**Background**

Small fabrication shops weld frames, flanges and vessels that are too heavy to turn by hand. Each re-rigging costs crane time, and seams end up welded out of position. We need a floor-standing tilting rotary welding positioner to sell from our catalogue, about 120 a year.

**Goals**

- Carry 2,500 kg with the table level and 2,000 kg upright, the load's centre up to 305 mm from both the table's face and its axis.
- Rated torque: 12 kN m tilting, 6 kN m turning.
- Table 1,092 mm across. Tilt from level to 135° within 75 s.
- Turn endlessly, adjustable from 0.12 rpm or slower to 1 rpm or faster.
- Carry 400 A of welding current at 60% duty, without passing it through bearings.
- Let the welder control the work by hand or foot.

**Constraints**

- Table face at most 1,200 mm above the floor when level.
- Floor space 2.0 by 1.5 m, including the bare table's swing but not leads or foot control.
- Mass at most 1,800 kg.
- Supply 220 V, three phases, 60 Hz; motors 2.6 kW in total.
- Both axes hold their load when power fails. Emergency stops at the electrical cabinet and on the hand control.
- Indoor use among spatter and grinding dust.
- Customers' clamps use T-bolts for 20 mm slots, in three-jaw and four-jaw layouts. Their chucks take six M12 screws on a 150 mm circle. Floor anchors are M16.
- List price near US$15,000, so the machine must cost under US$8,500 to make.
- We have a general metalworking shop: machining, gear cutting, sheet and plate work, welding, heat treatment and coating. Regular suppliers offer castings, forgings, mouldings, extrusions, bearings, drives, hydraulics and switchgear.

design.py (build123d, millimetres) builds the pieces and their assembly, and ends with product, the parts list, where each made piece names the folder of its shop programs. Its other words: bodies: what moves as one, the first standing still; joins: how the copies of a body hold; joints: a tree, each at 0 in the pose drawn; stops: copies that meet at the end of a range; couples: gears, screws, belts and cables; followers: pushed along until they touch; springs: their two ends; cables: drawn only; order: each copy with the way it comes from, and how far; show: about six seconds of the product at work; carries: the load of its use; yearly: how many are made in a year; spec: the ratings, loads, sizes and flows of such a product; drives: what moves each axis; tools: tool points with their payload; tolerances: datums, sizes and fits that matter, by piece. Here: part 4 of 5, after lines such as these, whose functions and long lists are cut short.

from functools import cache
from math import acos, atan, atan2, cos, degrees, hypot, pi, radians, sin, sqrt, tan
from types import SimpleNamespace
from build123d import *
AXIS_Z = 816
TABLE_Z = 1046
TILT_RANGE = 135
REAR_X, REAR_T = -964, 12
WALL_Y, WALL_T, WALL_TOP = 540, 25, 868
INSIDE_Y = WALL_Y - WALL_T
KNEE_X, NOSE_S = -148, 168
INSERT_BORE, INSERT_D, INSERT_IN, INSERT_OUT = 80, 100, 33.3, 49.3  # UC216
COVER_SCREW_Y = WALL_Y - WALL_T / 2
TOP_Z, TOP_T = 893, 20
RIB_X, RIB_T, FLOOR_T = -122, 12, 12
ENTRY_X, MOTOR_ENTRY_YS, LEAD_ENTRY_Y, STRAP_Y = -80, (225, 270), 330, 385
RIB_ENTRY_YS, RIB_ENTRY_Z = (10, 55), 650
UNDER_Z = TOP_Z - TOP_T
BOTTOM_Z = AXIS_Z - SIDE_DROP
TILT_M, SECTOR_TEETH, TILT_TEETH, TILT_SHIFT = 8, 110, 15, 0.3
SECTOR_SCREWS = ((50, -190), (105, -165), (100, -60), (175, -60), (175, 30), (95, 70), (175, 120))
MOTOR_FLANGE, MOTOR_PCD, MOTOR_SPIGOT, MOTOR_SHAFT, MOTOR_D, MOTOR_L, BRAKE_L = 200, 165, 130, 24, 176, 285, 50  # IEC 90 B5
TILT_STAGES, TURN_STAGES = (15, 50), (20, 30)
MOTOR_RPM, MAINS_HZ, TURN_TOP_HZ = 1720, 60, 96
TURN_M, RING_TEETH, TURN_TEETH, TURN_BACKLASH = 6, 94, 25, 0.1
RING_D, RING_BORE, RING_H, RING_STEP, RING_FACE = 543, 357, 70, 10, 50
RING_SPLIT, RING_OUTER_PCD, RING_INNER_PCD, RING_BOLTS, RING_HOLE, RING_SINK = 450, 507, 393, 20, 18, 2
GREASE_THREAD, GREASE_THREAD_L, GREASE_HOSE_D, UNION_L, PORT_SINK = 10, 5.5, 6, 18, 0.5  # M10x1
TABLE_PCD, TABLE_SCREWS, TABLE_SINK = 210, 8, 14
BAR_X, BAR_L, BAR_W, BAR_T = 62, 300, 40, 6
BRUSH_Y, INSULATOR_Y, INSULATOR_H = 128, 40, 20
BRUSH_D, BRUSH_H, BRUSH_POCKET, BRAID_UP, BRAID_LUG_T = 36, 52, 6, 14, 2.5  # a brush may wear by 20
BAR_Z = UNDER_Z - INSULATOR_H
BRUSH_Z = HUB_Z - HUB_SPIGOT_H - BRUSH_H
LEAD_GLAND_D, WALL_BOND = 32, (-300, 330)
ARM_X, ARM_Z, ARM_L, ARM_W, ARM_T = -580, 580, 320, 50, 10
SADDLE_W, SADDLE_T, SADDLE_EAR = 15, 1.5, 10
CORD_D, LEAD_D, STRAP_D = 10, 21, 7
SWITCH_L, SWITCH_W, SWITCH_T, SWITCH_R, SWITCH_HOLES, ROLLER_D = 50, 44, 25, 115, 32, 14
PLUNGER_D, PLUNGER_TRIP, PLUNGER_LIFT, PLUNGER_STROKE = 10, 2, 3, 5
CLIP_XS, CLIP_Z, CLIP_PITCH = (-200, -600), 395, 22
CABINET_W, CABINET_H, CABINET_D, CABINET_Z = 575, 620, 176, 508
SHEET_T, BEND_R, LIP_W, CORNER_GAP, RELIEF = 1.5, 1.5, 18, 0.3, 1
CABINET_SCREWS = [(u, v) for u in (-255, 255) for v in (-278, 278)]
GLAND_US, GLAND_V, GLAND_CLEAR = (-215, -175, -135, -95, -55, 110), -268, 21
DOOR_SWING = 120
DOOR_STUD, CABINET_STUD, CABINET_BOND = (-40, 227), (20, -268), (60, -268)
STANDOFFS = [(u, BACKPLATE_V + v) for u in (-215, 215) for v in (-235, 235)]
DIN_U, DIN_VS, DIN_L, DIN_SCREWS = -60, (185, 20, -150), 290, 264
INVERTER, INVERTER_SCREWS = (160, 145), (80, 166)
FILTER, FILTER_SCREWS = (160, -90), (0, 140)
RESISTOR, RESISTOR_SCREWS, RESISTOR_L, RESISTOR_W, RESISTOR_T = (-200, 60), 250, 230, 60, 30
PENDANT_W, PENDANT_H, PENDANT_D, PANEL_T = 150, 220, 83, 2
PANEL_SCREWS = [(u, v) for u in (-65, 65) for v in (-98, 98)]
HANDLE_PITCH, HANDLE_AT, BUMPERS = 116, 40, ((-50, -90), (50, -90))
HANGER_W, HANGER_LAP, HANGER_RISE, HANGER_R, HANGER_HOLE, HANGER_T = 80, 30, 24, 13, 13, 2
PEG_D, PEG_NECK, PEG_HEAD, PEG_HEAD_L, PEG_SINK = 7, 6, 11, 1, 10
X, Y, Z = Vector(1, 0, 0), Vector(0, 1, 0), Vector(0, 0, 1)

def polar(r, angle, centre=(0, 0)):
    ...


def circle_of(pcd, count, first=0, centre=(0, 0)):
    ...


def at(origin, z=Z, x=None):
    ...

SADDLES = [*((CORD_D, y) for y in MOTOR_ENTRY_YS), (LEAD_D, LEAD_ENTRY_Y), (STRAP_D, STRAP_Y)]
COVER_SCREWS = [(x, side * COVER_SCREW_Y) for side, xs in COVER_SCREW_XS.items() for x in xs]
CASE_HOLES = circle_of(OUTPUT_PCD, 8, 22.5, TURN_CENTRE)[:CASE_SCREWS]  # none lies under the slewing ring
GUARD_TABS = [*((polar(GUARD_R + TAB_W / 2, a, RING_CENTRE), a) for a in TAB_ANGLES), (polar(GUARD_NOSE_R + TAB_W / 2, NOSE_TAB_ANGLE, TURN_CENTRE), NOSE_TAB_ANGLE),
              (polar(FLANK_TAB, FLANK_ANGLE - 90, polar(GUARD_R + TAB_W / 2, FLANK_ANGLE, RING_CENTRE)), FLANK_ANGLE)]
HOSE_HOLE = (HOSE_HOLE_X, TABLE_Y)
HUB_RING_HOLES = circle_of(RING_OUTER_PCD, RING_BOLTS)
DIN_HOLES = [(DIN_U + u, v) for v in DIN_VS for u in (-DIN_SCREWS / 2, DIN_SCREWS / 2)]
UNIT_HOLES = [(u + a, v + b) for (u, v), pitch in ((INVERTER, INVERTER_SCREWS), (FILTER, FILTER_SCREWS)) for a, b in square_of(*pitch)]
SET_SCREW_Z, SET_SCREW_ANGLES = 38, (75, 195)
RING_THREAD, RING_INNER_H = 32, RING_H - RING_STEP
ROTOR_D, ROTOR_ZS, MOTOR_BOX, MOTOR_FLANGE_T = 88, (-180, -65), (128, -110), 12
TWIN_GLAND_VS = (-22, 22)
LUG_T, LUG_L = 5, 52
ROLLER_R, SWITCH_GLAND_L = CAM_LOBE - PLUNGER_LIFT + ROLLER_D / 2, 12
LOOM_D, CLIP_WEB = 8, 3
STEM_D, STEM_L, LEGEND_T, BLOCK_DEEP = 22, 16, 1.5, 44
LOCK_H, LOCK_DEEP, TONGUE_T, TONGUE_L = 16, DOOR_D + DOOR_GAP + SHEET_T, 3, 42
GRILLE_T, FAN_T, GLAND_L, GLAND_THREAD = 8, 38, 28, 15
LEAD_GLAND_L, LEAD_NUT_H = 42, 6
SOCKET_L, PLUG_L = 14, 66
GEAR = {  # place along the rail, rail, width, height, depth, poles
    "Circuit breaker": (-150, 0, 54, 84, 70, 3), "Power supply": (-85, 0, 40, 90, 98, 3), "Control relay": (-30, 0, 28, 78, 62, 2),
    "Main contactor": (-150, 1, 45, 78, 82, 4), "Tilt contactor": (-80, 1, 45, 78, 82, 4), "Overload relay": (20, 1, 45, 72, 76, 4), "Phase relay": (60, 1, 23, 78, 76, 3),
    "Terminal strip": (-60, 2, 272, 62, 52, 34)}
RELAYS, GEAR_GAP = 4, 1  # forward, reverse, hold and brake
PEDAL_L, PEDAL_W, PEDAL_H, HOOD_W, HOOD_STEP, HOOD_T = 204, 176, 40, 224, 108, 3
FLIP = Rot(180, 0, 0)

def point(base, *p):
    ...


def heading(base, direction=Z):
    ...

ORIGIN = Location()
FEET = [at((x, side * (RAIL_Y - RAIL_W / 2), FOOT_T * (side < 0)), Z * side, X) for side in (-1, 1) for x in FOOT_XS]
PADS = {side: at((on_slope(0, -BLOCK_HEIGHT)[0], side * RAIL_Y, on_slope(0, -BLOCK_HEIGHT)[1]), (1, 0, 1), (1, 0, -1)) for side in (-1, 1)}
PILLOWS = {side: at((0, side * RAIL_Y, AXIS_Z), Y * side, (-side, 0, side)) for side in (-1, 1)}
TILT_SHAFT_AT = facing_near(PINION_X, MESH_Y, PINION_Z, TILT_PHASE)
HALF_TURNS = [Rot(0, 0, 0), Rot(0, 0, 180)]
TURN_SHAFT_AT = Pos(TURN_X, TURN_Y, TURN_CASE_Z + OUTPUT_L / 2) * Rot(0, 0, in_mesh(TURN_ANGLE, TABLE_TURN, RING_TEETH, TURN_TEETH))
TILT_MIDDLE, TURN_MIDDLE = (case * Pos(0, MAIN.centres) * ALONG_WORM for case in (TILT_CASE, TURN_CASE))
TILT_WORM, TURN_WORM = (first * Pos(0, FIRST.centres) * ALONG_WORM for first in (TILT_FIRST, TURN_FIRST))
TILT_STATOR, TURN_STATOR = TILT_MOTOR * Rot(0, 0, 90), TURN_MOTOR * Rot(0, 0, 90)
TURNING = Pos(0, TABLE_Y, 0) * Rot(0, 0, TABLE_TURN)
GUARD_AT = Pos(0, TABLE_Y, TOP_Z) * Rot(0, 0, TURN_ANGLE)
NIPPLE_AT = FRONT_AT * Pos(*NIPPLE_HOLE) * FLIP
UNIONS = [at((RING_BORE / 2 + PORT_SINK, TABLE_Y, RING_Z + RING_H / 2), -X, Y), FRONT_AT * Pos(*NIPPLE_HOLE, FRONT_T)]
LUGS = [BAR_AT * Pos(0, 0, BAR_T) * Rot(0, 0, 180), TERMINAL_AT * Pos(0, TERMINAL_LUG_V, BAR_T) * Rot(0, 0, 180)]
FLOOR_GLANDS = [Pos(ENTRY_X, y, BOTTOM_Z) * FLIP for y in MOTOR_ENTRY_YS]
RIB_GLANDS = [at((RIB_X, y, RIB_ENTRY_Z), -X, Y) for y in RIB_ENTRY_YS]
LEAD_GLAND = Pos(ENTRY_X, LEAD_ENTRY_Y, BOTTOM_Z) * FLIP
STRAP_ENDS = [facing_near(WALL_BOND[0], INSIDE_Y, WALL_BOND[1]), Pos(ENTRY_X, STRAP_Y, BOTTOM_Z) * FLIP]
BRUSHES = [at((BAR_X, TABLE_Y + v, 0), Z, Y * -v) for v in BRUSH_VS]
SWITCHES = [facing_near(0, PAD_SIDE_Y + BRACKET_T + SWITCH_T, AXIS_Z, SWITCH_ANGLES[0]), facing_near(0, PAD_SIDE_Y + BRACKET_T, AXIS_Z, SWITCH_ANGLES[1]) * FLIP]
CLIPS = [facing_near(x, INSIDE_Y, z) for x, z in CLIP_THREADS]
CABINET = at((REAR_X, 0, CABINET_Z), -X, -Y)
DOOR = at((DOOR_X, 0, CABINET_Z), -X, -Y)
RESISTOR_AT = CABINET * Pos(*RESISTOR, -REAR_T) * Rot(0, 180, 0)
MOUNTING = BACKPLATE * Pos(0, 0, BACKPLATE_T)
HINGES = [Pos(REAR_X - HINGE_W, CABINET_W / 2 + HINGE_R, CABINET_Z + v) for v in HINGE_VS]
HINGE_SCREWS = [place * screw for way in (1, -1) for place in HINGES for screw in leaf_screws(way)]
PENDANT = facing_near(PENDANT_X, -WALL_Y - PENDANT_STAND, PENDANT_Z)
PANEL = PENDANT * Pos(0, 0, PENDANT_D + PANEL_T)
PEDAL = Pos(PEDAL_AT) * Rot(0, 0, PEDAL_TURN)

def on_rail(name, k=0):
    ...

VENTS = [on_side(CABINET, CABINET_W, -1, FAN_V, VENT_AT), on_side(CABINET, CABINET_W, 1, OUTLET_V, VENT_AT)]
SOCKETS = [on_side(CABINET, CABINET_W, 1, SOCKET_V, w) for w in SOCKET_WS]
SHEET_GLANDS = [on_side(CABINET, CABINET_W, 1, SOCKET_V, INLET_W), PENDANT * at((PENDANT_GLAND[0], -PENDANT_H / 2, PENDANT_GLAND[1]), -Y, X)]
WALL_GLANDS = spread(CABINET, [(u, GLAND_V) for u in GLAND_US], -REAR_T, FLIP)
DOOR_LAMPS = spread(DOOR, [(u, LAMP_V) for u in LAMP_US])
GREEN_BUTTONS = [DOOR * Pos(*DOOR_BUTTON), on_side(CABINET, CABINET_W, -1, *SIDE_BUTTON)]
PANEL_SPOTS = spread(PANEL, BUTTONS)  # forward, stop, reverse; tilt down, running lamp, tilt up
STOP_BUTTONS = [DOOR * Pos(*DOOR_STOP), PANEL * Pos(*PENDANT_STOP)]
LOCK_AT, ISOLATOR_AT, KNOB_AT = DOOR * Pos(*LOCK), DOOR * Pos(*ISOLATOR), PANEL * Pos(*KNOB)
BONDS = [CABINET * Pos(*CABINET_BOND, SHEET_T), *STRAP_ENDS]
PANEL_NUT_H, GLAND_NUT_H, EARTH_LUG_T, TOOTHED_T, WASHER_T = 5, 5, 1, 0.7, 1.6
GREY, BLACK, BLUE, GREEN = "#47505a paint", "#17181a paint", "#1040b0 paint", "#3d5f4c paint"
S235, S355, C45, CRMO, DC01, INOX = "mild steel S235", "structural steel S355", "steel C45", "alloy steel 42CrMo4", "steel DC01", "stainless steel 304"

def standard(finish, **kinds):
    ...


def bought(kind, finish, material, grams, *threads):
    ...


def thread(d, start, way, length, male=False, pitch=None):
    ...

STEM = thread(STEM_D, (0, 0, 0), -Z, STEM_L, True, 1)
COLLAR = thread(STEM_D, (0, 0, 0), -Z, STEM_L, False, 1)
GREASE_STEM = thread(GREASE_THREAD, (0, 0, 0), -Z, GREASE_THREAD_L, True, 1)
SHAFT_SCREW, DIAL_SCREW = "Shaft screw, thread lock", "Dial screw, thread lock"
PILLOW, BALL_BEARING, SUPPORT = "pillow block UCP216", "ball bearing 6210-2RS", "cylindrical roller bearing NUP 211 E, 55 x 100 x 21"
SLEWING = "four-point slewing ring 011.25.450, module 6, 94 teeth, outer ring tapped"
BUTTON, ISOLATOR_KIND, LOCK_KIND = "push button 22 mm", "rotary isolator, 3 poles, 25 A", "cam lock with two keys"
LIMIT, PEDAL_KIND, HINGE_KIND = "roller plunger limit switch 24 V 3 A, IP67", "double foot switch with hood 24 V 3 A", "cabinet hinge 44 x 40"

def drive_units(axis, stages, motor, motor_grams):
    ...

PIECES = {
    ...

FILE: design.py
    **standard("blackened steel", Levelling_nut="ISO4032 M16", Levelling_screw="ISO4017 M16x45", Pedestal_screw="ISO4762 M12x70", Pedestal_washer="ISO7089 M12", Pedestal_nut="ISO4032 M12",
               Case_foot_screw="ISO4762 M16x65", Case_foot_washer="ISO7089 M16", Nip_guard_screw="ISO4762 M6x12", Lower_guard_screw="ISO4762 M8x40",
               Sector_screw="ISO4762 M16x55", Insert_set_screw="ISO4026 M10x10", Pillow_washer="ISO7089 M20", Pillow_screw="ISO4762 M20x60", Case_screw="ISO4762 M12x30",
               Inner_ring_screw="ISO4762 M16x80", Guard_screw="ISO4762 M6x16", Guard_washer="ISO7089 M6", Hub_screw="ISO4762 M16x45", Table_screw="ISO4762 M12x60",
               Cam_screw="ISO4762 M12x30", Bracket_screw="ISO4762 M6x16", Switch_screw="ISO4762 M4x30", Hook_screw="ISO4762 M6x12",
               Jack_screw="ISO4017 M12x45", Jack_lock_nut="ISO4032 M12", Bracket_washer="ISO7089 M6", Fan_screw="ISO4762 M4x50", Grille_screw="ISO4762 M4x10"),
    **standard("zinc steel", Cover_screw="ISO10642 M5x12", Motor_bolt="ISO4017 M10x25", Bar_screw="ISO4762 M6x16", Lug_bolt="ISO4017 M10x25", Bar_nut="ISO4032 M10",
               Pointer_screw="ISO7045 M5x10", Cabinet_screw="ISO4762 M8x12", Standoff="STANDOFF M6x12", Earth_stud="STUD M6x16", Earth_nut="ISO4032 M6", Vent_nut="ISO4032 M4",
               Backplate_screw="ISO4762 M6x10", Mounting_screw="ISO7045 M4x8", Hinge_screw="ISO10642 M4x12", Hinge_nut="CLINCH M4", Tongue_screw="ISO7045 M4x8", Clinch_nut="CLINCH M4",
               Handle_screw="ISO4762 M6x10", Panel_screw="ISO7045 M4x8", Backplate_nut="CLINCH M4", Earth_screw="ISO4762 M6x12", Clip_screw="ISO7045 M5x10",
               Arm_screw="ISO4762 M6x12", Resistor_screw="ISO7045 M5x10", Work_stud="ISO4017 M10x30", Work_washer="ISO7089 M10", Wing_nut="DIN315 M10"),
    SHAFT_SCREW: {"bought": "ISO4762 M12x30", "finish": "blackened steel"},
    DIAL_SCREW: {"bought": "ISO4762 M6x12", "finish": "blackened steel"},
    **standard("steel", Table_dowel="ISO2338 16x40"),
    "Sector dowel": bought("hardened dowel pin ISO 8734 16 m6 x 50", "steel", "bearing steel 100Cr6", 78),
    **drive_units("Tilt", TILT_STAGES, "three-phase induction motor 90S, 220 V 1.1 kW, 1720 rpm, with spring brake 15 N m", 14500),
    **drive_units("Rotation", TURN_STAGES, "three-phase induction motor 90L, 220 V 1.5 kW, 1720 rpm, for inverter duty to 100 Hz, with spring brake 15 N m, blower and thermistors", 17000),
    "Pinion key": bought("parallel key DIN 6885 A 16x10x63", "steel", C45, 75),
    "Wheel key": bought("parallel key DIN 6885 A 14x9x180", "steel", C45, 175),
    "Bearing inner ring": bought(BALL_BEARING, "steel", "bearing steel 100Cr6", 210),
    "Bearing outer ring": bought(BALL_BEARING, "steel", "bearing steel 100Cr6", 250),
    "Support inner ring": bought(SUPPORT, "steel", "bearing steel 100Cr6", 290),
    "Support outer ring": bought(SUPPORT, "steel", "bearing steel 100Cr6", 400),
    "Pillow block": bought(PILLOW, GREEN, "cast iron", 6200),
    "Insert outer ring": bought(PILLOW, "blackened steel", "bearing steel 100Cr6", 1100),
    "Insert inner ring": bought(PILLOW, "steel", "bearing steel 100Cr6", 1700, *(thread(10, (*polar(INSERT_BORE / 2, a), SET_SCREW_Z), polar(1, a), 10) for a in SET_SCREW_ANGLES)),
    "Slewing inner ring": bought(SLEWING, "steel", CRMO, 23000, thread(GREASE_THREAD, (RING_BORE / 2 + PORT_SINK, 0, RING_H / 2), X, 8, False, 1)),
    "Slewing geared ring": bought(SLEWING, "steel", CRMO, 33000, *(thread(16, (*p, RING_H), -Z, RING_THREAD) for p in HUB_RING_HOLES)),
    "Brush": bought("copper-graphite earthing brush 36 x 52, 250 A, with braid", "#5a4036 paint", "copper", 260),
    "Braid lug": bought("ring terminal 50 mm2 M10", "tin", "copper", 7),
    "Grease nipple": bought("grease nipple DIN 71412 A M10x1", "zinc steel", "free-cutting steel 11SMnPb30", 7, GREASE_STEM),
    "Hose union": bought("straight union M10x1 for a 6 mm grease hose", "brass", "brass C360", 14, GREASE_STEM),
    **{f"{name} clip": bought(f"lined cable clamp {d} x {SADDLE_W}", "zinc steel", DC01, grams) for name, d, grams in (("Cord", CORD_D, 7), ("Lead", LEAD_D, 12), ("Strap", STRAP_D, 6))},
    "Insulator": bought("stand-off insulator M6 x 20, 660 V", "#a3281c plastic", "bakelite", 25, thread(6, (0, 0, 0), -Z, 9, True), thread(6, (0, 0, INSULATOR_H), -Z, 11)),
    "Cable lug": bought("tubular cable lug 120 mm2 M10", "tin", "copper", 70),
    "Limit switch": bought(LIMIT, "#70777d paint", "zinc", 170),
    "Switch plunger": bought(LIMIT, "steel", INOX, 20),
    "Earth lug": bought("ring terminal 2.5 mm2 M6", "tin", "copper", 0.7),
    "Strap lug": bought("ring terminal 16 mm2 M6", "tin", "copper", 0.8),
    "Cable clip": bought("twin cable clip 2 x 8", "black plastic", "PA6", 4),
    "Lead gland": bought("cable gland M32x1.5, long thread", "black plastic", "PA6", 32, thread(LEAD_GLAND_D, (0, 0, 0), -Z, FLOOR_T + LEAD_NUT_H, True, 1.5)),
    "Lead gland nut": bought("gland lock nut M32x1.5", "black plastic", "PA6", 5, thread(LEAD_GLAND_D, (0, 0, 0), Z, LEAD_NUT_H, False, 1.5)),
    "Toothed lock washer": bought("toothed lock washer DIN 6797 A 6.4", "zinc steel", "spring steel", 0.3),
    "Cable gland": bought("cable gland M20x1.5, long thread", "black plastic", "PA6", 12, thread(20, (0, 0, 0), -Z, GLAND_THREAD, True, 1.5)),
    "Gland nut": bought("gland lock nut M20x1.5", "black plastic", "PA6", 2, thread(20, (0, 0, 0), Z, GLAND_NUT_H, False, 1.5)),
    "Panel nut": bought("panel nut M22x1", "black plastic", "PA6", 2, thread(STEM_D, (0, 0, 0), Z, PANEL_NUT_H, False, 1)),
    "Socket": bought("keyed circular panel socket, 12 poles, 5 A", "chrome", "zinc", 45, thread(STEM_D, (0, 0, 0), -Z, 12, True, 1), thread(STEM_D, (0, 0, 3), Z, SOCKET_L - 3, True, 1)),
    "Plug": bought("keyed circular cable plug, 12 poles, 5 A", "chrome", "zinc", 70, thread(STEM_D, (0, 0, 5), Z, SOCKET_L - 5, False, 1)),
    "Vent grille": bought("vent grille 130 x 130", "black plastic", "ABS V0", 70),
    "Fan": bought("fan 120 x 38, 24 V 5 W", "black plastic", "PBT-GF30 V0", 260),
    "Top-hat rail": bought("top-hat rail EN 60715 35 x 7.5", "zinc steel", DC01, 105),
    "Inverter": bought("vector frequency inverter with brake chopper, three-phase 220 V 2.2 kW 11 A", "#2b2d31 plastic", "PC-ABS V0", 1700),
    "Braking resistor": bought("aluminium-housed braking resistor 70 ohm 400 W with thermal cut-out", "aluminium", "aluminium 6063-T6", 850),
    "Mains filter": bought("mains filter, three-phase 250 V 16 A", "zinc steel", DC01, 800),
    "Circuit breaker": bought("circuit breaker, 3 poles, D 16 A", "white plastic", "PA6 V0", 350),
    "Power supply": bought("rail power supply 220 V to 24 V 2.5 A", "#33507a plastic", "PC-ABS V0", 330),
    "Control relay": bought("relay with rail socket, 24 V coil with diode, 4 x 5 A", "#d9a441 plastic", "PC V0", 90),
    "Main contactor": bought("contactor, 3 poles, 18 A, 24 V coil", "#c9cbc8 plastic", "PA6-GF30 V0", 480),
    "Tilt contactor": bought("interlocked contactor, 3 poles, 9 A, 24 V coil", "#c9cbc8 plastic", "PA6-GF30 V0", 460),
    "Overload relay": bought("electronic overload relay 1 to 6 A with instant jam trip", "#3a3c40 plastic", "PA6-GF30 V0", 170),
    "Phase relay": bought("phase sequence and phase loss relay, three-phase 220 V, contact 5 A", "#c9cbc8 plastic", "PA6 V0", 110),
    "Terminal strip": bought("two-level rail terminal blocks, 34 x 4 mm2, 32 A", "#9a9c98 plastic", "PA6 V0", 520),
    "Fixed hinge leaf": bought(HINGE_KIND, BLACK, "zinc", 38),
    "Door hinge leaf": bought(HINGE_KIND, BLACK, "zinc", 32),
    "Lock body": bought(LOCK_KIND, BLACK, "zinc", 70, STEM),
    "Lock barrel": bought(LOCK_KIND, "chrome", "zinc", 60, thread(4, (0, 0, 0.5 - LOCK_DEEP - TONGUE_T), Z, 10)),
    "Lock tongue": bought("cam lock tongue 42", "zinc steel", DC01, 20),
    "Isolator plate": bought(ISOLATOR_KIND, "#b9bcc0 plastic", "PC V0", 45, STEM),
    "Isolator knob": bought(ISOLATOR_KIND, "black plastic", "PC V0", 20),
    "Isolator body": bought("isolator contact block, 3 poles, 25 A", "#3a3c40 plastic", "PA6-GF30 V0", 140, COLLAR),
    "Legend holder": bought("legend holder 22 mm", "black plastic", "ABS", 3),
    **{f"{colour} lamp": bought(f"{colour.lower()} LED pilot lamp 22 mm, 24 V 0.5 W", f"{finish} plastic", "PC V0", 20, STEM) for colour, finish in (("White", "white"), ("Green", "#12a05a"), ("Red", "#d8182c"))},
    "Button bezel": bought(BUTTON, "chrome", "zinc", 30, STEM),
    **{f"{colour} button": bought(BUTTON, f"{finish} plastic", "PC", 4) for colour, finish in (("White", "white"), ("Green", "#12906a"), ("Red", "#d8182c"), ("Black", "black"))},
    "Door stop label": bought("yellow ring 60 for a stop button", "#e8c030 plastic", "ABS", 4),
    "Pendant stop label": bought("yellow ring 45 for a stop button", "#e8c030 plastic", "ABS", 2),
    "Emergency stop button": bought("latching emergency stop button 22 mm, head 40", "#e0282c plastic", "PC", 40, STEM),
    "Contact block": bought("switch contact block with collar, 24 V 3 A", "#3a3c40 plastic", "PA6-GF30 V0", 35, COLLAR),
    "Bumper": bought("self-adhesive rubber bumper 16 x 7", "black rubber", "rubber", 2),
    "Pendant handle": bought("bridge handle 116, M6 inserts", "black plastic", "PA6-GF30", 70, *(thread(6, (0, v, 0), Z, 12) for v in (-HANDLE_PITCH / 2, HANDLE_PITCH / 2))),
    "Potentiometer": bought("potentiometer 4k7 2 W, knurled shaft", "zinc steel", "zinc", 25, thread(10, (0, 0, 0), Z, 8, True, 0.75)),
    "Potentiometer nut": bought("panel nut M10x0.75", "zinc steel", DC01, 2, thread(10, (0, 0, 0), Z, 3, False, 0.75)),
    "Speed knob": bought("push-on knob 30 for a knurled 6 mm shaft", "black plastic", "ABS", 8),
    "Pedal base": bought(PEDAL_KIND, "#8d8c88 paint", "aluminium A380", 900),
    "Pedal treadle": bought(PEDAL_KIND, "#7f7d7c paint", "aluminium A380", 120),
    "Pedal hood": bought(PEDAL_KIND, "#ff9d10 paint", "aluminium A380", 650),
}

# ---------------------------------------------------------------- what moves as one


def of(name, *numbers):
    return [f"{name}-{k}" for k in numbers]


def every(name, count, first=1):
    return of(name, *range(first, first + count))


def one(*names):
    return [f"{name}-1" for name in names]


def reducer(axis):
    return one(*(f"{axis} {part}" for part in ("main case", "first case", "worm wheel", "middle shaft", "input worm")))


def motor(axis):
    return one(f"{axis} motor stator", f"{axis} motor rotor")


FLOOR_GLAND_COPIES, RIB_GLAND_COPIES = (every("Cable gland", 2, len(SHEET_GLANDS + WALL_GLANDS) + first) for first in (1, 3))
CRADLE_PLATES = one("Cradle top", "Near side", "Far side", "Cradle front", "Cradle rib", "Cradle floor", "Near trunnion", "Far trunnion")
# The pendant lifts off its peg and the foot switch lies loose on its cable; both count with the frame
BODIES = {
    "frame": one("Rear wall"),
    "cradle": [*CRADLE_PLATES, *one("Sector", "Rotation main case", "Rotation first case", "Rotation motor stator", "Slewing inner ring", "Brush bar", "Cable lug", "Lug bolt", "Dial", DIAL_SCREW,
                                    "Cam cap", "Cam screw", "Support outer ring", "Eccentric bush", "Grease nipple", "Lead gland", "Lead gland nut"),
               *FLOOR_GLAND_COPIES, *RIB_GLAND_COPIES, "Strap lug-2", "Toothed lock washer-5", "Earth screw-3",
               *every("Sector screw", len(SECTOR_SCREWS)), *every("Insert set screw", 4), *every("Motor bolt", 4, 5), *every("Case screw", len(CASE_HOLES)), *every("Inner ring screw", RING_BOLTS),
               *every("Guard tab", len(GUARD_TABS)), *every("Guard washer", len(GUARD_TABS)), *every("Guard screw", len(GUARD_TABS)), *every("Bar nut", 3),
               *(copy for name in ("Sector dowel", "Insert inner ring", "Insulator", "Bar screw", "Brush holder", "Brush spring", "Brush", "Braid lug", "Limit cam", "Guard", "Guard lid", "Hose union")
                 for copy in every(name, 2))],
    "table": [*one("Table", "Hub", "Slewing geared ring"), *every("Hub screw", RING_BOLTS), *every("Table dowel", 2), *every("Table screw", TABLE_SCREWS)],
    "tilt pinion": [*one("Tilt shaft", "Tilt pinion", "Shaft spacer", "Wheel key", "Tilt worm wheel", "End plate", SHAFT_SCREW), *of("Pinion key", 1, 2), *every("Bearing inner ring", 2)],
    "rotation pinion": [*one("Rotation shaft", "Support inner ring", "Rotation pinion", "Rotation worm wheel"), "Wheel key-2", *of("Pinion key", 3, 4), "End plate-2", *of(SHAFT_SCREW, 2)],
    **{f"{axis.lower()} middle": one(f"{axis} middle shaft") for axis in ("Tilt", "Rotation")},
    **{f"{axis.lower()} rotor": one(f"{axis} input worm", f"{axis} motor rotor") for axis in ("Tilt", "Rotation")},
    "door": [*one("Door", "Door gasket", "Nameplate", "Lock body", "Isolator plate", "Isolator knob", "Isolator body", "White lamp", "Green lamp", "Red lamp", "Button bezel", "Green button", "Door stop label",
                  "Emergency stop button"),
             *every("Door hinge leaf", 2), *every("Hinge screw", 4, 5), *every("Hinge nut", 4, 5), *every("Legend holder", 4), *every("Panel nut", 4), *of("Contact block", 1, 3), "Earth stud-2", "Earth lug-2", "Toothed lock washer-2", "Earth nut-2"],
    "latch": one("Lock barrel", "Lock tongue", "Tongue screw"),
    "level plunger": ["Switch plunger-1"],
    "tipped plunger": ["Switch plunger-2"],
}


def joined(how, first, *others):
    return [[other, first, how] for other in others]


def paired(how, firsts, seconds):
    return [[a, b, how] for a, b in zip(firsts, seconds)]


GUARD_HALVES = {1: of("Guard tab", 1, 4), 2: of("Guard tab", 2, 3)}
JOINS = [
    *joined("weld", "Rail-1", *every("Foot", 3), *one("Rail cap", "Rear wall", "Near wall"), *every("Cross member", 2)),
    *joined("weld", "Rail-2", *every("Foot", 3, 4), "Rail cap-2", *one("Rear wall", "Far wall"), *every("Cross member", 2)),
    *joined("weld", "Near wall-1", *one("Rear wall", "Near pad", "Shelf"), *every("Lifting eye", 2), *every("Shelf brace", 2)),
    *joined("weld", "Far wall-1", *one("Rear wall", "Far pad"), *every("Lifting eye", 2, 3), *every("Stop block", 2), "Cable arm-1"),
    *joined("weld", "Shelf-1", *every("Shelf brace", 2), "Jack bar-1"),
    *joined("weld", "Tread cover-1", *every("Cover rib", 2), *every("Cover spine", 2)),
    *(join for rib in every("Cover rib", 2) for join in joined("weld", rib, *every("Cover spine", 2))),
    *joined("weld", "Cradle top-1", *one("Near side", "Far side", "Cradle front", "Cradle rib")),
    *(join for side in ("Near", "Far") for join in joined("weld", f"{side} side-1", *one("Cradle front", "Cradle rib", "Cradle floor", f"{side} trunnion"))),
    *joined("weld", "Cradle floor-1", *one("Cradle front", "Cradle rib")),
    *(join for k, tabs in GUARD_HALVES.items() for join in joined("weld", f"Guard-{k}", f"Guard lid-{k}", *tabs)),
    *joined("weld", "Cabinet-1", *every("Cabinet end", 2), *every("Door collar", 2)),
    *paired("weld", every("Door collar", 2), every("Cabinet end", 2)),  # the butts between the two halves are welded too
    *joined("weld", "Pendant box-1", "Hanger-1"),
    *joined("weld", "Hook plate-1", "Peg-1"),
    *joined("press", "Near side-1", *every("Sector dowel", 2)),
    *joined("press", "Hub-1", *every("Table dowel", 2)),
    *joined("press", "Tilt shaft-1", "Tilt pinion-1", *every("Bearing inner ring", 2)),
    *paired("press", every("Bearing outer ring", 2), every("Pedestal", 2)),
    *joined("press", "Rotation shaft-1", *one("Rotation pinion", "Support inner ring")),
    *joined("press", "Eccentric bush-1", "Support outer ring-1"),
    *joined("press", "Cabinet-1", *every("Standoff", len(STANDOFFS)), *every("Hinge nut", 4), "Earth stud-1"),
    *joined("press", "Door-1", *every("Hinge nut", 4, 5), "Earth stud-2"),
    *joined("press", "Pendant box-1", *every("Clinch nut", len(PANEL_SCREWS))),
    *joined("press", "Backplate-1", *every("Backplate nut", len(DIN_HOLES + UNIT_HOLES))),
    *joined("press", "Potentiometer-1", "Speed knob-1"),
    *joined("snap", "Top-hat rail-1", *one("Circuit breaker", "Power supply"), *every("Control relay", RELAYS)),
    *joined("snap", "Top-hat rail-2", *one("Main contactor", "Overload relay", "Phase relay"), *every("Tilt contactor", 2)),
    *joined("snap", "Top-hat rail-3", "Terminal strip-1"),
    *joined("glue", "Door-1", *one("Door gasket", "Nameplate")),
    *joined("glue", "Pendant box-1", *every("Bumper", len(BUMPERS))),
    *joined("rests", "Peg-1", "Hanger-1"),
]


def hinge(name, on, moves, place, **more):
    return {"name": name, "type": "hinge", "on": on, "moves": moves, "at": point(place), "axis": heading(place), **more}


# Buttons, knobs, treadles and the fan move inside their bought units, and the brushes slide only as they wear: they have no joints
# The tilt ends where the limit switches trip; the stop blocks stand one degree further on.
JOINTS = [
    hinge("tilt", "frame", "cradle", at((0, 0, AXIS_Z), Y), range=[0, TILT_RANGE]),
    hinge("rotation", "cradle", "table", TURNING * Pos(0, 0, TABLE_Z)),
    *(hinge(name, "frame", name, place) for name, place in (("tilt pinion", TILT_SHAFT_AT * FLIP), ("tilt middle", TILT_MIDDLE), ("tilt rotor", TILT_WORM))),
    *(hinge(name, "cradle", name, place) for name, place in (("rotation pinion", TURN_SHAFT_AT), ("rotation middle", TURN_MIDDLE), ("rotation rotor", TURN_WORM))),
    hinge("door", "frame", "door", HINGES[0] * FLIP, range=[0, DOOR_SWING], after={"latch": 90}, holds_by="hand"),
    hinge("latch", "door", "latch", LOCK_AT, range=[0, 90], holds_by=one("Lock barrel", "Lock body")),
    *({"name": name, "type": "slide", "on": "frame", "moves": name, "at": point(place, SWITCH_R, 0, SWITCH_T / 2), "axis": heading(place, X), "range": [-out, PLUNGER_STROKE - out]}
      for name, place, out in zip(("level plunger", "tipped plunger"), SWITCHES, (PLUNGER_TRIP, 0))),
]


def gear_train(axis, wheel, teeth, pinion_teeth, stages):
    name = axis.lower()
    return [{"follows": f"{name} pinion", "drive": name, "ratio": -teeth / pinion_teeth, "between": one(f"{axis} pinion", wheel)},
            {"follows": f"{name} middle", "drive": f"{name} pinion", "ratio": stages[1], "between": one(f"{axis} middle shaft", f"{axis} worm wheel"), "unit": True},
            {"follows": f"{name} rotor", "drive": f"{name} middle", "ratio": stages[0], "between": one(f"{axis} input worm", f"{axis} middle shaft"), "unit": True}]


TILT_RATIO = TILT_STAGES[0] * TILT_STAGES[1] * SECTOR_TEETH / TILT_TEETH
TURN_RATIO = TURN_STAGES[0] * TURN_STAGES[1] * RING_TEETH / TURN_TEETH
# The rotation motor gives 8.3 N m up to 60 Hz and 1.5 kW above; its train passes 0.27 from rest, 0.36 at 0.1 rpm and 0.57 at 1.2 rpm.
DRIVES = [{"joint": "tilt", "by": motor("Tilt"), "rated": 13100, "peak": 18000, "speed": round(6 * MOTOR_RPM / TILT_RATIO, 2), "brake": True},
          {"joint": "rotation", "by": motor("Rotation"), "rated": 6000, "peak": 9000, "speed": round(6 * MOTOR_RPM * TURN_TOP_HZ / MAINS_HZ / TURN_RATIO, 1), "brake": True}]

# ---------------------------------------------------------------- order of assembly


def put(copies, way=None, travel=60):
    return {"put": copies, **({"from": [round(v, 5) for v in Vector(way).normalized()], "travel": travel} if way else {})}


def onto(copies, place, travel=60, direction=Z):
    """They come from the place's z, or from the direction given in its frame."""
    return put(copies, heading(place, direction), travel)


def round_corner(copies, *moves):
    return {"put": copies, "path": [[round(v, 3) for v in Vector(move)] for move in moves]}


def built(name, *steps):
    return {"group": name, "steps": list(steps)}


def group(name, way, travel, *steps):
    return [built(name, *steps), put([f"@{name}"], way, travel)]


def geared_motor(axis, stator, first_bolt):
    bolts = [round_corner([f"Motor bolt-{first_bolt + k}"], heading(stator, (0, 0, -27)), heading(stator, p)) for k, p in enumerate(circle_of(MOTOR_FLANGE, 4, 45))]
    return [put(reducer(axis)), onto(motor(axis), stator, 70, -Z), *bolts]


def controls(place, fronts, backs):
    """Layers that come from the front of a panel, then those from behind it."""
    return [*(onto(layer, place) for layer in fronts), *(onto(layer, place, 30, -Z) for layer in backs)]


def bonded(lug, number, place, travel=20):
    return [onto([copy], place, travel) for copy in (lug, f"Toothed lock washer-{number + 2}", f"Earth screw-{number}")]


def keyed(first, shaft):
    return [onto([f"Pinion key-{first + k}"], shaft * turn, 20, X) for k, turn in enumerate(HALF_TURNS)]

SLOPE_UP = Vector(heading(PADS[1]))
FRAME_STEPS = [
    put(every("Foot", len(FEET))), put(every("Rail", 2), Z), put(every("Rail cap", 2), SLOPE_UP), put(every("Cross member", 2), Z, 100), put(one("Rear wall"), -X),
    put(one("Near wall", "Far wall"), Z), put(one("Near pad", "Far pad"), SLOPE_UP), put(every("Lifting eye", 2), -Y), put(every("Lifting eye", 2, 3), Y), put(every("Shelf brace", 2), Y),
    put(one("Shelf"), Z), put(one("Jack bar"), Z), put([*every("Stop block", 2), "Cable arm-1"], -Y), put(every("Levelling nut", len(FEET)), Z), put(every("Levelling screw", len(FEET)), Z),
    *bonded("Strap lug-1", 2, STRAP_ENDS[0], 400),
    put(of("Insulator", 3, 4), -Y), *group("terminal", -Y, 60, put(one("Terminal bar")), put(["Cable lug-2"], -Y), put(["Lug bolt-2"], -Y), put(["Bar nut-4"], Y),
                                           put(one("Work stud"), Y), put(one("Work washer"), -Y), put(one("Wing nut"), -Y)),
    put(of("Bar screw", 3, 4), -Y), put(every("Cable clip", len(CLIPS)), -Y), put(every("Clip screw", len(CLIPS)), -Y),
    put(one("Braking resistor"), X), put(every("Resistor screw", 2), X, 20)]
TILT_DRIVE_STEPS = [
    *group("pinion shaft", Z, 320,
           put(one("Tilt shaft")), *keyed(1, TILT_SHAFT_AT), put(one("Tilt pinion"), -Y, 110),
           *(step for k, way in ((1, -Y), (2, Y)) for step in group(f"pedestal {k}", way, 250, put([f"Pedestal-{k}"]), put([f"Bearing inner ring-{k}", f"Bearing outer ring-{k}"], -way, 30))),
           put(one("Lower guard"), -Z, 200), put(every("Lower guard screw", 2), Y, 45),
           put(one("Shaft spacer"), Y, 230), onto(one("Wheel key"), TILT_SHAFT_AT, 20, X)),
    put(every("Pedestal screw", 4), Z, 75), *(round_corner(every(name, 4), -Z * 30, Y * 400) for name in ("Pedestal washer", "Pedestal nut")),
    put(every("Jack lock nut", 2), -X), put(every("Jack screw", 2), -X),
    put(one("Nip guard"), Y), put(every("Nip guard screw", 2), Y, 20),
    *group("tilt reducer", Y, 220, *geared_motor("Tilt", TILT_STATOR, 1), put(of("Foot clamp plate", 1, 3), -Y, 45), put(of("Foot clamp plate", 2, 4), Y, 45)),
    put(one("End plate"), Y, 20), put(one(SHAFT_SCREW), Y, 35)]
# Once the jack screws have set the mesh, the reducer is shimmed and bolted down where its shaft has put it
MESH_STEPS = [put(["Shim-1"], X), round_corner(["Shim-2"], -X * 52, -Z * 150, Y * 400, X * 900), put(every("Case foot washer", 4), -Z, 20), put(every("Case foot screw", 4), -Z, 70)]
CRADLE_STEPS = [
    put(one("Cradle top")), put(one("Cradle front"), -Z), put(one("Cradle rib"), -Z), put(one("Cradle floor"), -X, 320),
    *(step for side, way in (("Near", -Y), ("Far", Y)) for step in group(f"{side.lower()} side", way, 60, put(one(f"{side} side")), put(one(f"{side} trunnion"), way))),  # a jig holds the journals in line
    put(every("Sector dowel", 2), -Y), put(one("Sector"), -Y, 200), put(every("Sector screw", len(SECTOR_SCREWS)), -Y),
    put([*FLOOR_GLAND_COPIES, "Lead gland-1"], -Z), put(RIB_GLAND_COPIES, -X), round_corner(one("Lead gland nut"), Z * 15, (100, -130, 0), -Z * 60), *bonded("Strap lug-2", 3, STRAP_ENDS[1]),
    put(one("Slewing inner ring", "Slewing geared ring"), Z, 100), put(every("Inner ring screw", RING_BOLTS), Z, 90),
    onto(one("Hose union"), UNIONS[0], 20), round_corner(["Hose union-2"], heading(UNIONS[1], Z * 200), -Z * 320), onto(one("Grease nipple"), NIPPLE_AT, 20),
    *group("rotation drive", -Z, 420, *geared_motor("Rotation", TURN_STATOR, 5),
           *group("rotation shaft", Z, 230, put(one("Rotation shaft")), *keyed(3, TURN_SHAFT_AT), put(one("Rotation pinion"), -Z, 300),
                  *group("bush", -Z, 230, put(one("Eccentric bush")), put(one("Support inner ring", "Support outer ring"), -Z, 30)), onto(["Wheel key-2"], TURN_SHAFT_AT, 20, X)),
           put(["End plate-2"], -Z), put(of(SHAFT_SCREW, 2), -Z)),
    put(every("Case screw", len(CASE_HOLES)), Z), put(every("Insulator", 2), -Z),
    *group("brush bar", -Z, 380, put(one("Brush bar")), put(every("Brush holder", 2), Z), put(every("Brush spring", 2), Z, 100), put(every("Brush", 2), Z),
           put([*every("Braid lug", 2), "Cable lug-1"], -Z), put([*every("Bar nut", 2), "Lug bolt-1"], -Z), put(["Bar nut-3"], Z)),
    put(every("Bar screw", 2), -Z),
    *(step for k, tabs in GUARD_HALVES.items() for step in group(f"guard {k}", heading(GUARD_AT, Y * (3 - 2 * k)), 320, put([f"Guard-{k}"]), put([f"Guard lid-{k}"], Z), put(tabs, Z, 100))),
    put(every("Guard washer", len(GUARD_TABS)), Z, 20), put(every("Guard screw", len(GUARD_TABS)), Z, 20),
    *(step for k, way in ((1, -Y), (2, Y)) for step in (put([f"{name}-{k}" for name in ("Pillow block", "Insert outer ring", "Insert inner ring")], way, 130),
                                                        *(onto([f"Insert set screw-{2 * k - 1 + n}"], PILLOWS[2 * k - 3], 15, polar(1, a)) for n, a in enumerate(SET_SCREW_ANGLES))))]
TABLE_STEPS = [
    put(every("Pillow washer", 4), SLOPE_UP, 20), put(every("Pillow screw", 4), SLOPE_UP, 65), *MESH_STEPS,
    put([*every("Cord clip", 2), *one("Lead clip", "Strap clip")], Z), put(every("Arm screw", len(SADDLES)), Z, 20),
    put(one("Hub"), Z), put(every("Hub screw", RING_BOLTS), Z, 70), put(every("Table dowel", 2), Z), put(one("Table"), Z), put(every("Table screw", TABLE_SCREWS), Z, 80),
    put(one("Dial", "Pointer"), -Y), put(one(DIAL_SCREW, "Pointer screw"), -Y), put(["Limit cam-1"], Y), put(["Limit cam-2"], Y), put(one("Cam cap"), Y), put(one("Cam screw"), Y),
    *group("limit switches", Y, 80, put(one("Switch bracket")), *(put([f"Limit switch-{k}", f"Switch plunger-{k}"], Y) for k in (1, 2)), put(every("Switch screw", 4), Y)),
    put(every("Bracket washer", 2), Y), put(every("Bracket screw", 2), Y)]
RAIL_GEAR = [*one("Circuit breaker", "Power supply", "Main contactor", "Overload relay", "Phase relay", "Terminal strip"), *every("Control relay", RELAYS), *every("Tilt contactor", 2)]
CABINET_STEPS = [
    *group("cabinet", -X, 60,
           put(one("Cabinet")), put(["Cabinet end-1"], -Z, 25), put(["Cabinet end-2"], Z, 25), put(["Door collar-1"], -X, 25), put(["Door collar-2"], -X, 25),
           put([*every("Standoff", len(STANDOFFS)), "Earth stud-1"], X, 30), put(one("Earth lug"), -X, 30), put(one("Toothed lock washer"), -X, 30), put(one("Earth nut"), -X, 30),
           round_corner(every("Hinge nut", 4), -Y * 30, -X * 40),
           *controls(VENTS[1], [[*every("Socket", 2), "Cable gland-1", "Vent grille-2"], every("Grille screw", 4)], [[*of("Panel nut", 5, 6), "Gland nut-1", *every("Vent nut", 4, 5)]]),
           *controls(VENTS[0], [["Vent grille-1", "Legend holder-5"], ["Button bezel-2", "Green button-2"]], [["Fan-1", "Contact block-2"]]),
           *controls(VENTS[0], [every("Fan screw", 4)], [every("Vent nut", 4)])),
    put(every("Cabinet screw", len(CABINET_SCREWS)), -X, 20), *bonded("Earth lug-3", 1, BONDS[0]), put(every("Cable gland", len(GLAND_US), 3), X, 20),
    *group("backplate", -X, 200, put(one("Backplate")), put(every("Backplate nut", len(DIN_HOLES + UNIT_HOLES)), X, 20), put([*every("Top-hat rail", len(DIN_VS)), *one("Inverter", "Mains filter")], -X),
           put(every("Mounting screw", len(DIN_HOLES + UNIT_HOLES)), -X, 20), put(RAIL_GEAR, -X, 20)),
    put(every("Backplate screw", len(STANDOFFS)), -X, 20),
    built("door", put(one("Door")), round_corner(every("Hinge nut", 4, 5), -Y * 10, X * 30), put(one("Door gasket"), X, 30),
          *controls(DOOR, [["Earth stud-2"], [*every("Legend holder", 4), *one("Door stop label", "Nameplate")], one("Lock body", "Lock barrel"), one("Isolator plate", "Isolator knob"),
                           one("White lamp", "Green lamp", "Red lamp", "Emergency stop button"), one("Button bezel", "Green button")],
                    [[*every("Panel nut", 4), *of("Contact block", 1, 3), "Isolator body-1", "Earth lug-2"], ["Toothed lock washer-2", "Lock tongue-1"], ["Earth nut-2", "Tongue screw-1"]])),
    round_corner(["@door"], Y * 14, -X * 120), put([*every("Fixed hinge leaf", 2), *every("Door hinge leaf", 2)], Y), put(every("Hinge screw", len(HINGE_SCREWS)), Y)]
PANEL_CAPS = [*every("White button", 2), "Red button-1", *every("Black button", 2)]
LAST_STEPS = [
    *group("cover", Z, 60, put(one("Tread cover")), put(every("Cover spine", 2), -Z), put(every("Cover rib", 2), -Z)), put(every("Cover screw", len(COVER_SCREWS)), Z, 20),
    *group("hook", -Y, 20, put(one("Hook plate")), put(one("Peg"), -Y)), put(every("Hook screw", 2), -Y, 20),
    built(
        "pendant", put(one("Pendant box")), put(one("Hanger"), Y), put(every("Bumper", len(BUMPERS)), Y), put(["Cable gland-2"], -Z), round_corner(["Gland nut-2"], Z * 15, -Y * 70),
        *(step for k, way in ((1, -X), (2, X)) for step in (round_corner(every("Clinch nut", 2, 2 * k - 1), Y * 5, way * -30, -Y * 30), put([f"Pendant handle-{k}"], way),
                                                            round_corner(every("Handle screw", 2, 2 * k - 1), way * -35, -Y * 70))),
        *group("panel", -Y, 70, put(one("Pendant panel")),
               *controls(PANEL, [["Pendant stop label-1", "White lamp-2"], ["Emergency stop button-2"], *([f"Button bezel-{k + 3}", cap] for k, cap in enumerate(PANEL_CAPS[k] for k in (0, 2, 1, 3, 4)))],
                         [["Panel nut-7", *every("Contact block", 6, 4), "Potentiometer-1"]]),
               put(one("Potentiometer nut"), -Y, 30), put(one("Speed knob"), -Y, 30)),
        put(every("Panel screw", len(PANEL_SCREWS)), -Y, 15)),
    round_corner(["@pendant"], Z * (HANGER_HOLE - PEG_D) / 2, -Y * 20),
    put(every("Plug", 2), -Y, 30), put([*one("Pedal base", "Pedal hood"), *every("Pedal treadle", 2)], Z)]
# The crane swings the cradle a little as it lands, so that the teeth mesh while the pillow blocks pass the lips
CRADLE_LANDS = {**put(["@cradle"], SLOPE_UP, 700), "turn": {"at": point(PADS[1], -1000, 0, 0), "axis": list(-Y), "angle": 1.5}}
ORDER = [*FRAME_STEPS, *TILT_DRIVE_STEPS, built("cradle", *CRADLE_STEPS), CRADLE_LANDS, *TABLE_STEPS, *CABINET_STEPS, *LAST_STEPS]

# ---------------------------------------------------------------- cables

RUBBER, CORE, CONTROL, EARTH = "black rubber", "#202226 plastic", "#2848a0 plastic", "#9ab818 plastic"
CONDUIT_D, PAIR_D, CORE_D = 14, 5, 3.5
WIRE_LAYER = 128
# First terminal of each group on the strip; a cable of several cores is drawn to one terminal of its group
STRIP = SimpleNamespace(low_volts=0, stops=2, limits=5, pedal=7, pendant=9, speed=13, run=14, release=17, thermistor=18, brake=19, blower=20, rotation=21, tilt=24, earth=27, switched=28, mains=31)
STRAIGHT, CROSSED = (0, 1, 2), (2, 1, 0)  # the pole that L1, L2 and L3 each go to
BRAKE_RELAY = RELAYS - 1


def cable(d, finish, *way):
    """Each stop is (body, point) or (body, point, direction); without one it heads between its neighbours."""
    spots = [Vector(stop[1]) for stop in way]
    legs = [(b - a).normalized() for a, b in zip(spots, spots[1:])]
    headings = [Vector(stop[2]) if stop[2:] else legs[max(k - 1, 0)] + legs[min(k, len(legs) - 1)] for k, stop in enumerate(way)]
    return {"d": d, "finish": finish, "through": [[stop[0], [round(v, 2) for v in spot], [round(v, 4) for v in ahead.normalized()]] for stop, spot, ahead in zip(way, spots, headings)]}


def via(body, *points, base=ORIGIN):
    return [(body, point(base, *p)) for p in points]


def out_of(place, body="frame", by=0):
    return body, point(place, 0, 0, by), heading(place)


def into(place, body="frame", by=0):
    return body, point(place, 0, 0, by), heading(place, -Z)


def coil(plane, first, sweep, radii, heights):
    """Loose turns about the plane's z, from the angle first on."""
    steps = round(abs(sweep) / 60)
    places = [plane * Rot(0, 0, first + sweep * k / steps) * Pos(radii[0] + (radii[1] - radii[0]) * k / steps, 0, heights[0] + (heights[1] - heights[0]) * k / steps) for k in range(steps + 1)]
    return [("frame", point(place), heading(place, Y * sweep)) for place in places]


def terminal(name, pole, end, k=0):
    """A terminal of a unit on a rail; end is 1 for the upper row and -1 for the lower."""
    _, _, wide, high, deep, poles = GEAR[name]
    return on_rail(name, k) * Pos((pole + 0.5) * wide / poles - wide / 2, end * high * 3 / 8, 0.7 * deep)


def strip(pole, end=1):
    return terminal("Terminal strip", pole, end)


def over(place, layer=WIRE_LAYER):
    """The point above a terminal at the height where the wires cross the backplate."""
    local = (MOUNTING.inverse() * place).position
    return Vector(local.X, local.Y, layer)


def wire(start, end, d=CORE_D, finish=CORE, layer=WIRE_LAYER):
    a, b = over(start, layer), over(end, layer)
    inset = (b - a).normalized() * min((b - a).length / 2, 25)
    middle = [a + inset, b - inset] if (b - a).length > 60 else [(a + b) / 2]
    return cable(d, finish, out_of(start), *(("frame", point(MOUNTING, *p), heading(MOUNTING, b - a)) for p in middle), into(end))


def jumper(start, end, body, rise=22, d=PAIR_D):
    a, b = Vector(point(start, 0, 0, rise)), Vector(point(end, 0, 0, rise))
    return cable(d, CONTROL, out_of(start, body), (body, (a + b) / 2, b - a), into(end, body))


def back_of(place, deep, u=0, v=0):
    return place * Pos(u, v, -deep) * FLIP


def from_strip(pole, gland):
    """From the lower row of terminals out through a gland of the rear wall."""
    a, b = over(strip(pole, -1), 82), over(gland, 82)
    return [out_of(strip(pole, -1)), *via("frame", (a + b) / 2 + Z * 12, base=MOUNTING), out_of(gland, by=-REAR_T - 45), out_of(gland, by=GLAND_L)]


def motor_gland(stator, v=0):
    return stator * Pos(MOTOR_BOX[0] - 20, v, MOTOR_BOX[1] - 62) * FLIP


def lug_end(lug, by):
    return lug * at((LUG_L + by, 0, LEAD_D / 2 + 1), X)


INVERTER_IN, INVERTER_OUT, INVERTER_CONTROL, INVERTER_CHOPPER = (MOUNTING * at((INVERTER[0] + u, INVERTER[1] - 74, 90), -Y) for u in (0, -22, -40, 35))
INVERTER_SIGNALS = [MOUNTING * at((INVERTER[0] - 44 + 6 * k, INVERTER[1] - 74, 108), -Y) for k in range(5)]  # forward, reverse, hold, brake output, thermistor
FILTER_IN, FILTER_OUT = (MOUNTING * Pos(FILTER[0], FILTER[1] + v, 56) for v in (-45, 45))
LAMP_BACKS = [back_of(place, 46 - LEGEND_T) for place in DOOR_LAMPS]
STOP_BACK, RESET_BACK = (back_of(place, SHEET_T + BLOCK_DEEP) for place in (STOP_BUTTONS[0], GREEN_BUTTONS[0]))
ISOLATOR_SIDES = [ISOLATOR_AT * at((u, 27, -52), Y) for u in (-14, 14)]
PENDANT_BACKS = [back_of(place, PANEL_T + BLOCK_DEEP) for place in (STOP_BUTTONS[1], *(PANEL_SPOTS[k] for k in (3, 4, 5, 2, 1, 0)))] + [back_of(KNOB_AT, PANEL_T + 18)]
SWITCH_GLANDS = [place * at((SWITCH_R + SWITCH_L - 10, SWITCH_W / 2 + SWITCH_GLAND_L, SWITCH_T / 2), Y) for place in SWITCHES]
MAINS_COIL = coil(Pos(-1115, -575), 188, -1135, (76, 102), (20, 6))
PEDAL_GLAND = PEDAL * at((-16, 0, PEDAL_H / 2), -X)


def from_lug(place, body, ahead):
    """Off the rim of a ring terminal that lies on the place."""
    return body, point(place, *(Vector(ahead) * 6 + Z * 3)), heading(place, Vector(ahead) + Z * 0.6)


def switch_cable(k):
    """Through the clips inside the far wall, round its front edge below the table's reach, and up its outer face to the switch."""
    lane = (0.5 - k) * CLIP_PITCH
    clips = [("frame", point(clip, 0, lane, LOOM_D / 2), X) for clip in reversed(CLIPS)]
    edge = [("frame", (KNEE_X - 10, INSIDE_Y - 10, CLIP_Z + lane - 6), X), ("frame", (KNEE_X + 14, COVER_SCREW_Y, CLIP_Z + lane - 6), Y), ("frame", (KNEE_X - 10, WALL_Y + 11, CLIP_Z + lane), (-1, 0, 0.5))]
    outside = [(x - 10 * k, y + 9 * k, z) for x, y, z in ((-178, 546, 460), (-135, 546, 545))] + [(x + 9 * k, y, z - 3 * k) for x, y, z in ((-75, 558, 598), (-52, 574, 640))]
    return cable(LOOM_D, RUBBER, *from_strip(STRIP.limits + k, WALL_GLANDS[1 + k]), *via("frame", (-875 + 20 * k, 260, 240 - 10 * k), (-790, 470, CLIP_Z + lane - 40)), *clips, *edge,
                 *via("frame", *outside), into(SWITCH_GLANDS[k]))


def hanging_loop(d, y):
    """Forward through its clip on the arm, and down in a loop that stays clear of the floor."""
    return [*(("frame", (ARM_X + u, y, ARM_Z + d / 2), X) for u in (-ARM_W / 2, ARM_W / 2)), ("frame", (-475, y, 505), -Z), ("frame", (-490, y, 250), -Z), ("frame", (-415, y, 175), X),
            ("frame", (-340, y, 250), Z)]


def rotation_cable(k, pole):
    """From the cabinet over the arm, through the cradle's floor and rib, to the motor's terminal box."""
    y, floor, rib = MOTOR_ENTRY_YS[k], FLOOR_GLANDS[k], RIB_GLANDS[k]
    return cable(CORD_D, RUBBER, *from_strip(pole, WALL_GLANDS[4 - k]), *via("frame", (-820 - 15 * k, y - 100, 250), (-740, y, 380), (-690, y, 540)), *hanging_loop(CORD_D, y),
                 into(floor, "cradle", GLAND_L), into(floor, "cradle", -GLAND_THREAD), ("cradle", (-55 - 15 * k, y - 120, RIB_ENTRY_Z + 15 + 15 * k), -Y),
                 out_of(rib, "cradle", -GLAND_THREAD), out_of(rib, "cradle", GLAND_L), *via("cradle", (-205, 30 + 45 * k, 600), (-245, 70 + 50 * k, 500), (-310 - 40 * k, 103 + 18 * k, 435 - 20 * k)),
                 into(motor_gland(TURN_STATOR, TWIN_GLAND_VS[k]), "cradle"))


def three_phases(source, m, load, n, poles=STRAIGHT):
    return [wire(terminal(source, phase, -1, m), terminal(load, pole, 1, n)) for phase, pole in enumerate(poles)]


def braid(brush):
    """Out of the holder's slot and round the bar to the lug under it, with slack for the brush's wear."""
    stops = (((BRUSH_D / 2, 0, BRUSH_Z + BRAID_UP), X), ((46, 0, UNDER_Z + 12), -Z), ((50, BAR_W / 2 + 10, BAR_Z - BAR_T), -Z), ((48, 10, BAR_Z - 45), (-0.5, -1, 0)),
             ((11, 0, BAR_Z - BAR_T - LOOM_D / 2), (-1, 0, 0.2)))
    return cable(LOOM_D, "copper", *(("cradle", point(brush, *p), heading(brush, Vector(ahead))) for p, ahead in stops))


def door_loom(start, end, lane, d, finish):
    """It runs up beside the hinges, where the door's swing only twists it."""
    u, last = -CABINET_W / 2 + 45 + 12 * lane, (CABINET.inverse() * end * Pos(0, 0, 28)).position
    return cable(d, finish, out_of(start), *via("frame", (-195, -120 - 12 * lane, 118), base=CABINET), ("frame", point(CABINET, u, -60, 135), Z), ("door", point(CABINET, u, 40 + 12 * lane, 140), Z),
                 *via("door", (u + 45, 60 + 10 * lane, 138), (last.X - 30, last.Y + 20, last.Z), base=CABINET), into(end, "door"))


# Supply rails
#   220 V three-phase, 13 A: mains cord, terminals, isolator, breaker D 16 A, main contactor.
#   24 V, 2.5 A: rail power supply behind the breaker, for coils, relays, lamps and fan.
# Loads and inputs
#   Rotation motor, 6.2 A and 11 A to start: mains filter, inverter 11 A at 8 to 96 Hz, screened cable with an earth core through gland 5.
#   Its brake, 220 V 0.2 A: main contactor, contact of relay 4, which the inverter's brake output pulls; cable through gland 4.
#   Its blower, 220 V 0.3 A, from the main contactor, and its thermistors, to the inverter: the same cable. Brake and blower have fuse terminals of 2 A.
#   Braking resistor, 5.5 A in pulses: the inverter's chopper, cable through gland 1. It takes the 360 W of a falling load.
#   Tilt motor, 4.6 A, and its brake: two interlocked contactors, the second with L1 and L3 crossed, and the overload relay; cable with an earth core through gland 6.
#     The brake lifts with the motor's voltage.
#   Both tilt coils return through the overload relay's contact 95-96 and the phase relay: a jam, a lost phase or swapped phases stop the tilt.
#   Limit switches: each lies in the coil circuit of its own tilt contactor, cables through glands 2 and 3.
#   Emergency stops on door and pendant: in series with the coil of the main contactor, which the green buttons reset. When it drops, both brakes close.
#   Pendant, socket 1: buttons to the relays and tilt contactors, potentiometer to the inverter's speed input.
#   Foot switch, socket 2: forward and reverse to the coils of relays 1 and 2. The contacts of relays 1 to 3 work the inverter's forward, reverse and hold inputs.
#   Fan: 24 V from the terminals.
#   Earth: studs on cabinet and door, a screw into the rear wall, and a 16 mm2 strap from the far wall to the cradle.
#   Welding return, 500 A at 60% duty: hub, two brushes, brush bar, 120 mm2 lead, terminal bar, work stud.
CABLES = [
    cable(CORD_D, RUBBER, *MAINS_COIL, *via("frame", (-1135, -470, 60), (-1112, -448, 170), (-1099, -400, 262)), into(SHEET_GLANDS[0], by=GLAND_L),
          into(SHEET_GLANDS[0], by=-40), into(strip(STRIP.mains + 1, -1))),
    *(cable(CORE_D, finish, ("frame", MAINS_COIL[0][1], -Vector(MAINS_COIL[0][2])), ("frame", (-1150 + 7 * k, -664 + 9 * k, 22), (1, -0.35, 0)))
      for k, finish in enumerate((EARTH, "white plastic", CORE, CORE))),
    cable(CORD_D, RUBBER, out_of(PENDANT_BACKS[0]), *via("frame", (-19, -55, 12), base=PENDANT), out_of(SHEET_GLANDS[1], by=-25), out_of(SHEET_GLANDS[1], by=GLAND_L),
          *via("frame", (-828, -625, 440), (-832, -672, 320)), *coil(at((-968, -640, 211), (-0.453, -0.892, 0), (0.892, -0.453, 0)), 0, -870, (160, 132), (16, -16)),
          *via("frame", (-1058, -500, 185), (-1052, -425, 262)), into(SOCKETS[0], by=PLUG_L)),
    cable(CONDUIT_D, RUBBER, out_of(SOCKETS[1], by=PLUG_L), *via("frame", (-1022, -440, 268), (-1070, -508, 205), (-1115, -505, 112), (-1190, -500, 45), (-1300, -485, 16)),
          *coil(Pos(-1502, -637), 80, 1200, (106, 146), (34, 8)), into(PEDAL_GLAND)),
    cable(CORD_D, RUBBER, *from_strip(STRIP.tilt + 1, WALL_GLANDS[5]), *via("frame", (-800, -70, 235), (-680, 40, 280), (-632, 90, 370)), into(motor_gland(TILT_STATOR))),
    rotation_cable(0, STRIP.rotation + 1), rotation_cable(1, STRIP.brake),
    cable(LOOM_D, RUBBER, out_of(INVERTER_CHOPPER), *via("frame", (205, -60, 80), (170, -205, 70), (0, -240, 105), (-170, -250, 95), base=MOUNTING), out_of(WALL_GLANDS[0], by=-REAR_T - 45),
          out_of(WALL_GLANDS[0], by=GLAND_L), ("frame", (-890, 210, 300), Z), into(RESISTOR_AT * at((RESISTOR_W / 4, -RESISTOR_L / 2, RESISTOR_T / 2), -Y))),
    *(switch_cable(k) for k in range(len(SWITCHES))),
    cable(LEAD_D, "#b4321e rubber", out_of(lug_end(LUGS[1], -25)), out_of(lug_end(LUGS[1], 0)), *via("frame", (-560, 460, 230), (-720, 370, 380), (-700, LEAD_ENTRY_Y, 540)),
          *hanging_loop(LEAD_D, LEAD_ENTRY_Y), into(LEAD_GLAND, "cradle", LEAD_GLAND_L), into(LEAD_GLAND, "cradle", -40), ("cradle", (ENTRY_X, 170, 800), (0, -1, 0.7)),
          into(lug_end(LUGS[0], 0), "cradle"), into(lug_end(LUGS[0], -25), "cradle")),
    cable(STRAP_D, EARTH, from_lug(STRAP_ENDS[0], "frame", -X), *via("frame", (-540, 475, 320), (-690, 420, 430), (-675, STRAP_Y, 550)), *hanging_loop(STRAP_D, STRAP_Y),
          ("cradle", (ENTRY_X - 35, STRAP_Y, BOTTOM_Z - 50), Z), ("cradle", (ENTRY_X - 6, STRAP_Y, BOTTOM_Z - 3), (1, 0, 0.6))),
    *(braid(brush) for brush in BRUSHES),
    cable(GREASE_HOSE_D, "white plastic", out_of(UNIONS[0], "cradle", UNION_L), *(("cradle", (*HOSE_HOLE, z), -Z) for z in (TOP_Z, UNDER_Z)), into(UNIONS[1], "cradle", UNION_L)),  # grease hose
    *three_phases("Circuit breaker", 0, "Main contactor", 0), *three_phases("Main contactor", 0, "Phase relay", 0),
    *three_phases("Main contactor", 0, "Tilt contactor", 0), *three_phases("Tilt contactor", 0, "Overload relay", 0),
    *three_phases("Main contactor", 0, "Tilt contactor", 1), *three_phases("Tilt contactor", 1, "Overload relay", 0, CROSSED),
    *(wire(terminal("Tilt contactor", 3, 1, k), terminal("Overload relay", 3, 1), finish=CONTROL) for k in range(2)),
    wire(terminal("Overload relay", 3, -1), terminal("Phase relay", 2, -1), finish=CONTROL), wire(terminal("Phase relay", 0, -1), strip(STRIP.low_volts + 1), finish=CONTROL),
    *(wire(terminal("Overload relay", pole, -1), strip(STRIP.tilt + pole)) for pole in range(3)),
    *(wire(terminal("Circuit breaker", pole, -1), terminal("Power supply", pole, 1)) for pole in range(2)),
    *(wire(terminal("Power supply", pole, -1), strip(STRIP.low_volts + pole), finish=CONTROL) for pole in range(2)),
    *(wire(terminal("Control relay", pole, -1, k), strip(STRIP.pedal + 2 * k + pole), finish=CONTROL) for k in range(BRAKE_RELAY) for pole in range(2)),  # coils
    *(wire(terminal("Control relay", pole, 1, k), strip(STRIP.run + k, 1 - 2 * pole), finish=CONTROL) for k in range(BRAKE_RELAY) for pole in range(2)),  # contacts
    *(wire(terminal("Control relay", pole, -1, BRAKE_RELAY), strip(end), finish=CONTROL) for pole, end in enumerate((STRIP.low_volts, STRIP.release))),
    wire(terminal("Main contactor", 0, -1), terminal("Control relay", 0, 1, BRAKE_RELAY)), wire(terminal("Control relay", 1, 1, BRAKE_RELAY), strip(STRIP.brake)),
    *(wire(terminal("Main contactor", phase, -1), strip(end)) for phase, end in ((2, STRIP.brake), (1, STRIP.blower), (2, STRIP.blower))),
    *(cable(PAIR_D, CONTROL, out_of(signal), *via("frame", (80 + 6 * k, -30 - 4 * k, 103), (over(strip(end)).X + 35, -95, 100), base=MOUNTING), into(strip(end)))
      for k, (signal, end) in enumerate(zip(INVERTER_SIGNALS, range(STRIP.run, STRIP.thermistor + 1)))),
    *(wire(terminal(name, 3, -1, k), strip(first + k), PAIR_D, CONTROL) for name, k, first in (("Main contactor", 0, STRIP.stops + 1), ("Tilt contactor", 0, STRIP.limits), ("Tilt contactor", 1, STRIP.limits))),
    wire(terminal("Main contactor", 1, -1), FILTER_IN, LOOM_D), cable(LOOM_D, CORE, out_of(FILTER_OUT), into(INVERTER_IN, by=60), into(INVERTER_IN)),
    cable(LOOM_D, CORE, out_of(INVERTER_OUT), *via("frame", (95, -50, 90), (10, -105, 90), base=MOUNTING), into(strip(STRIP.rotation + 1))),
    cable(PAIR_D, CONTROL, out_of(INVERTER_CONTROL), *via("frame", (78, -40, 96), (15, -85, 96), base=MOUNTING), into(strip(STRIP.speed))),
    wire(strip(STRIP.switched + 1), terminal("Circuit breaker", 0, 1), LOOM_D),
    *(cable(LOOM_D, CONTROL, into(socket, by=-22), *via("frame", (150, -200 + 14 * k, 92), base=CABINET), into(strip(pole, -1)))
      for k, (socket, pole) in enumerate(zip(SOCKETS, (STRIP.pendant + 2, STRIP.pedal)))),
    cable(PAIR_D, CONTROL, into(VENTS[0], by=-SHEET_T - FAN_T), into(strip(STRIP.low_volts, -1))),
    cable(PAIR_D, CONTROL, out_of(back_of(GREEN_BUTTONS[1], SHEET_T + BLOCK_DEEP)), *via("frame", (-200, -60, 90), base=CABINET), into(strip(STRIP.stops + 2))),
    *(cable(CORE_D, EARTH, ("frame", point(CABINET, u, v + 6, SHEET_T + 2), heading(CABINET, (0, 0.3, 1))), *via("frame", (u, -225, 90), base=CABINET), into(strip(STRIP.earth, -1)))
      for u, v in (CABINET_STUD, CABINET_BOND)),
    door_loom(strip(STRIP.stops), STOP_BACK, 0, LOOM_D, CONTROL), door_loom(strip(STRIP.mains + 1), ISOLATOR_SIDES[0], 1, LOOM_D, CORE),
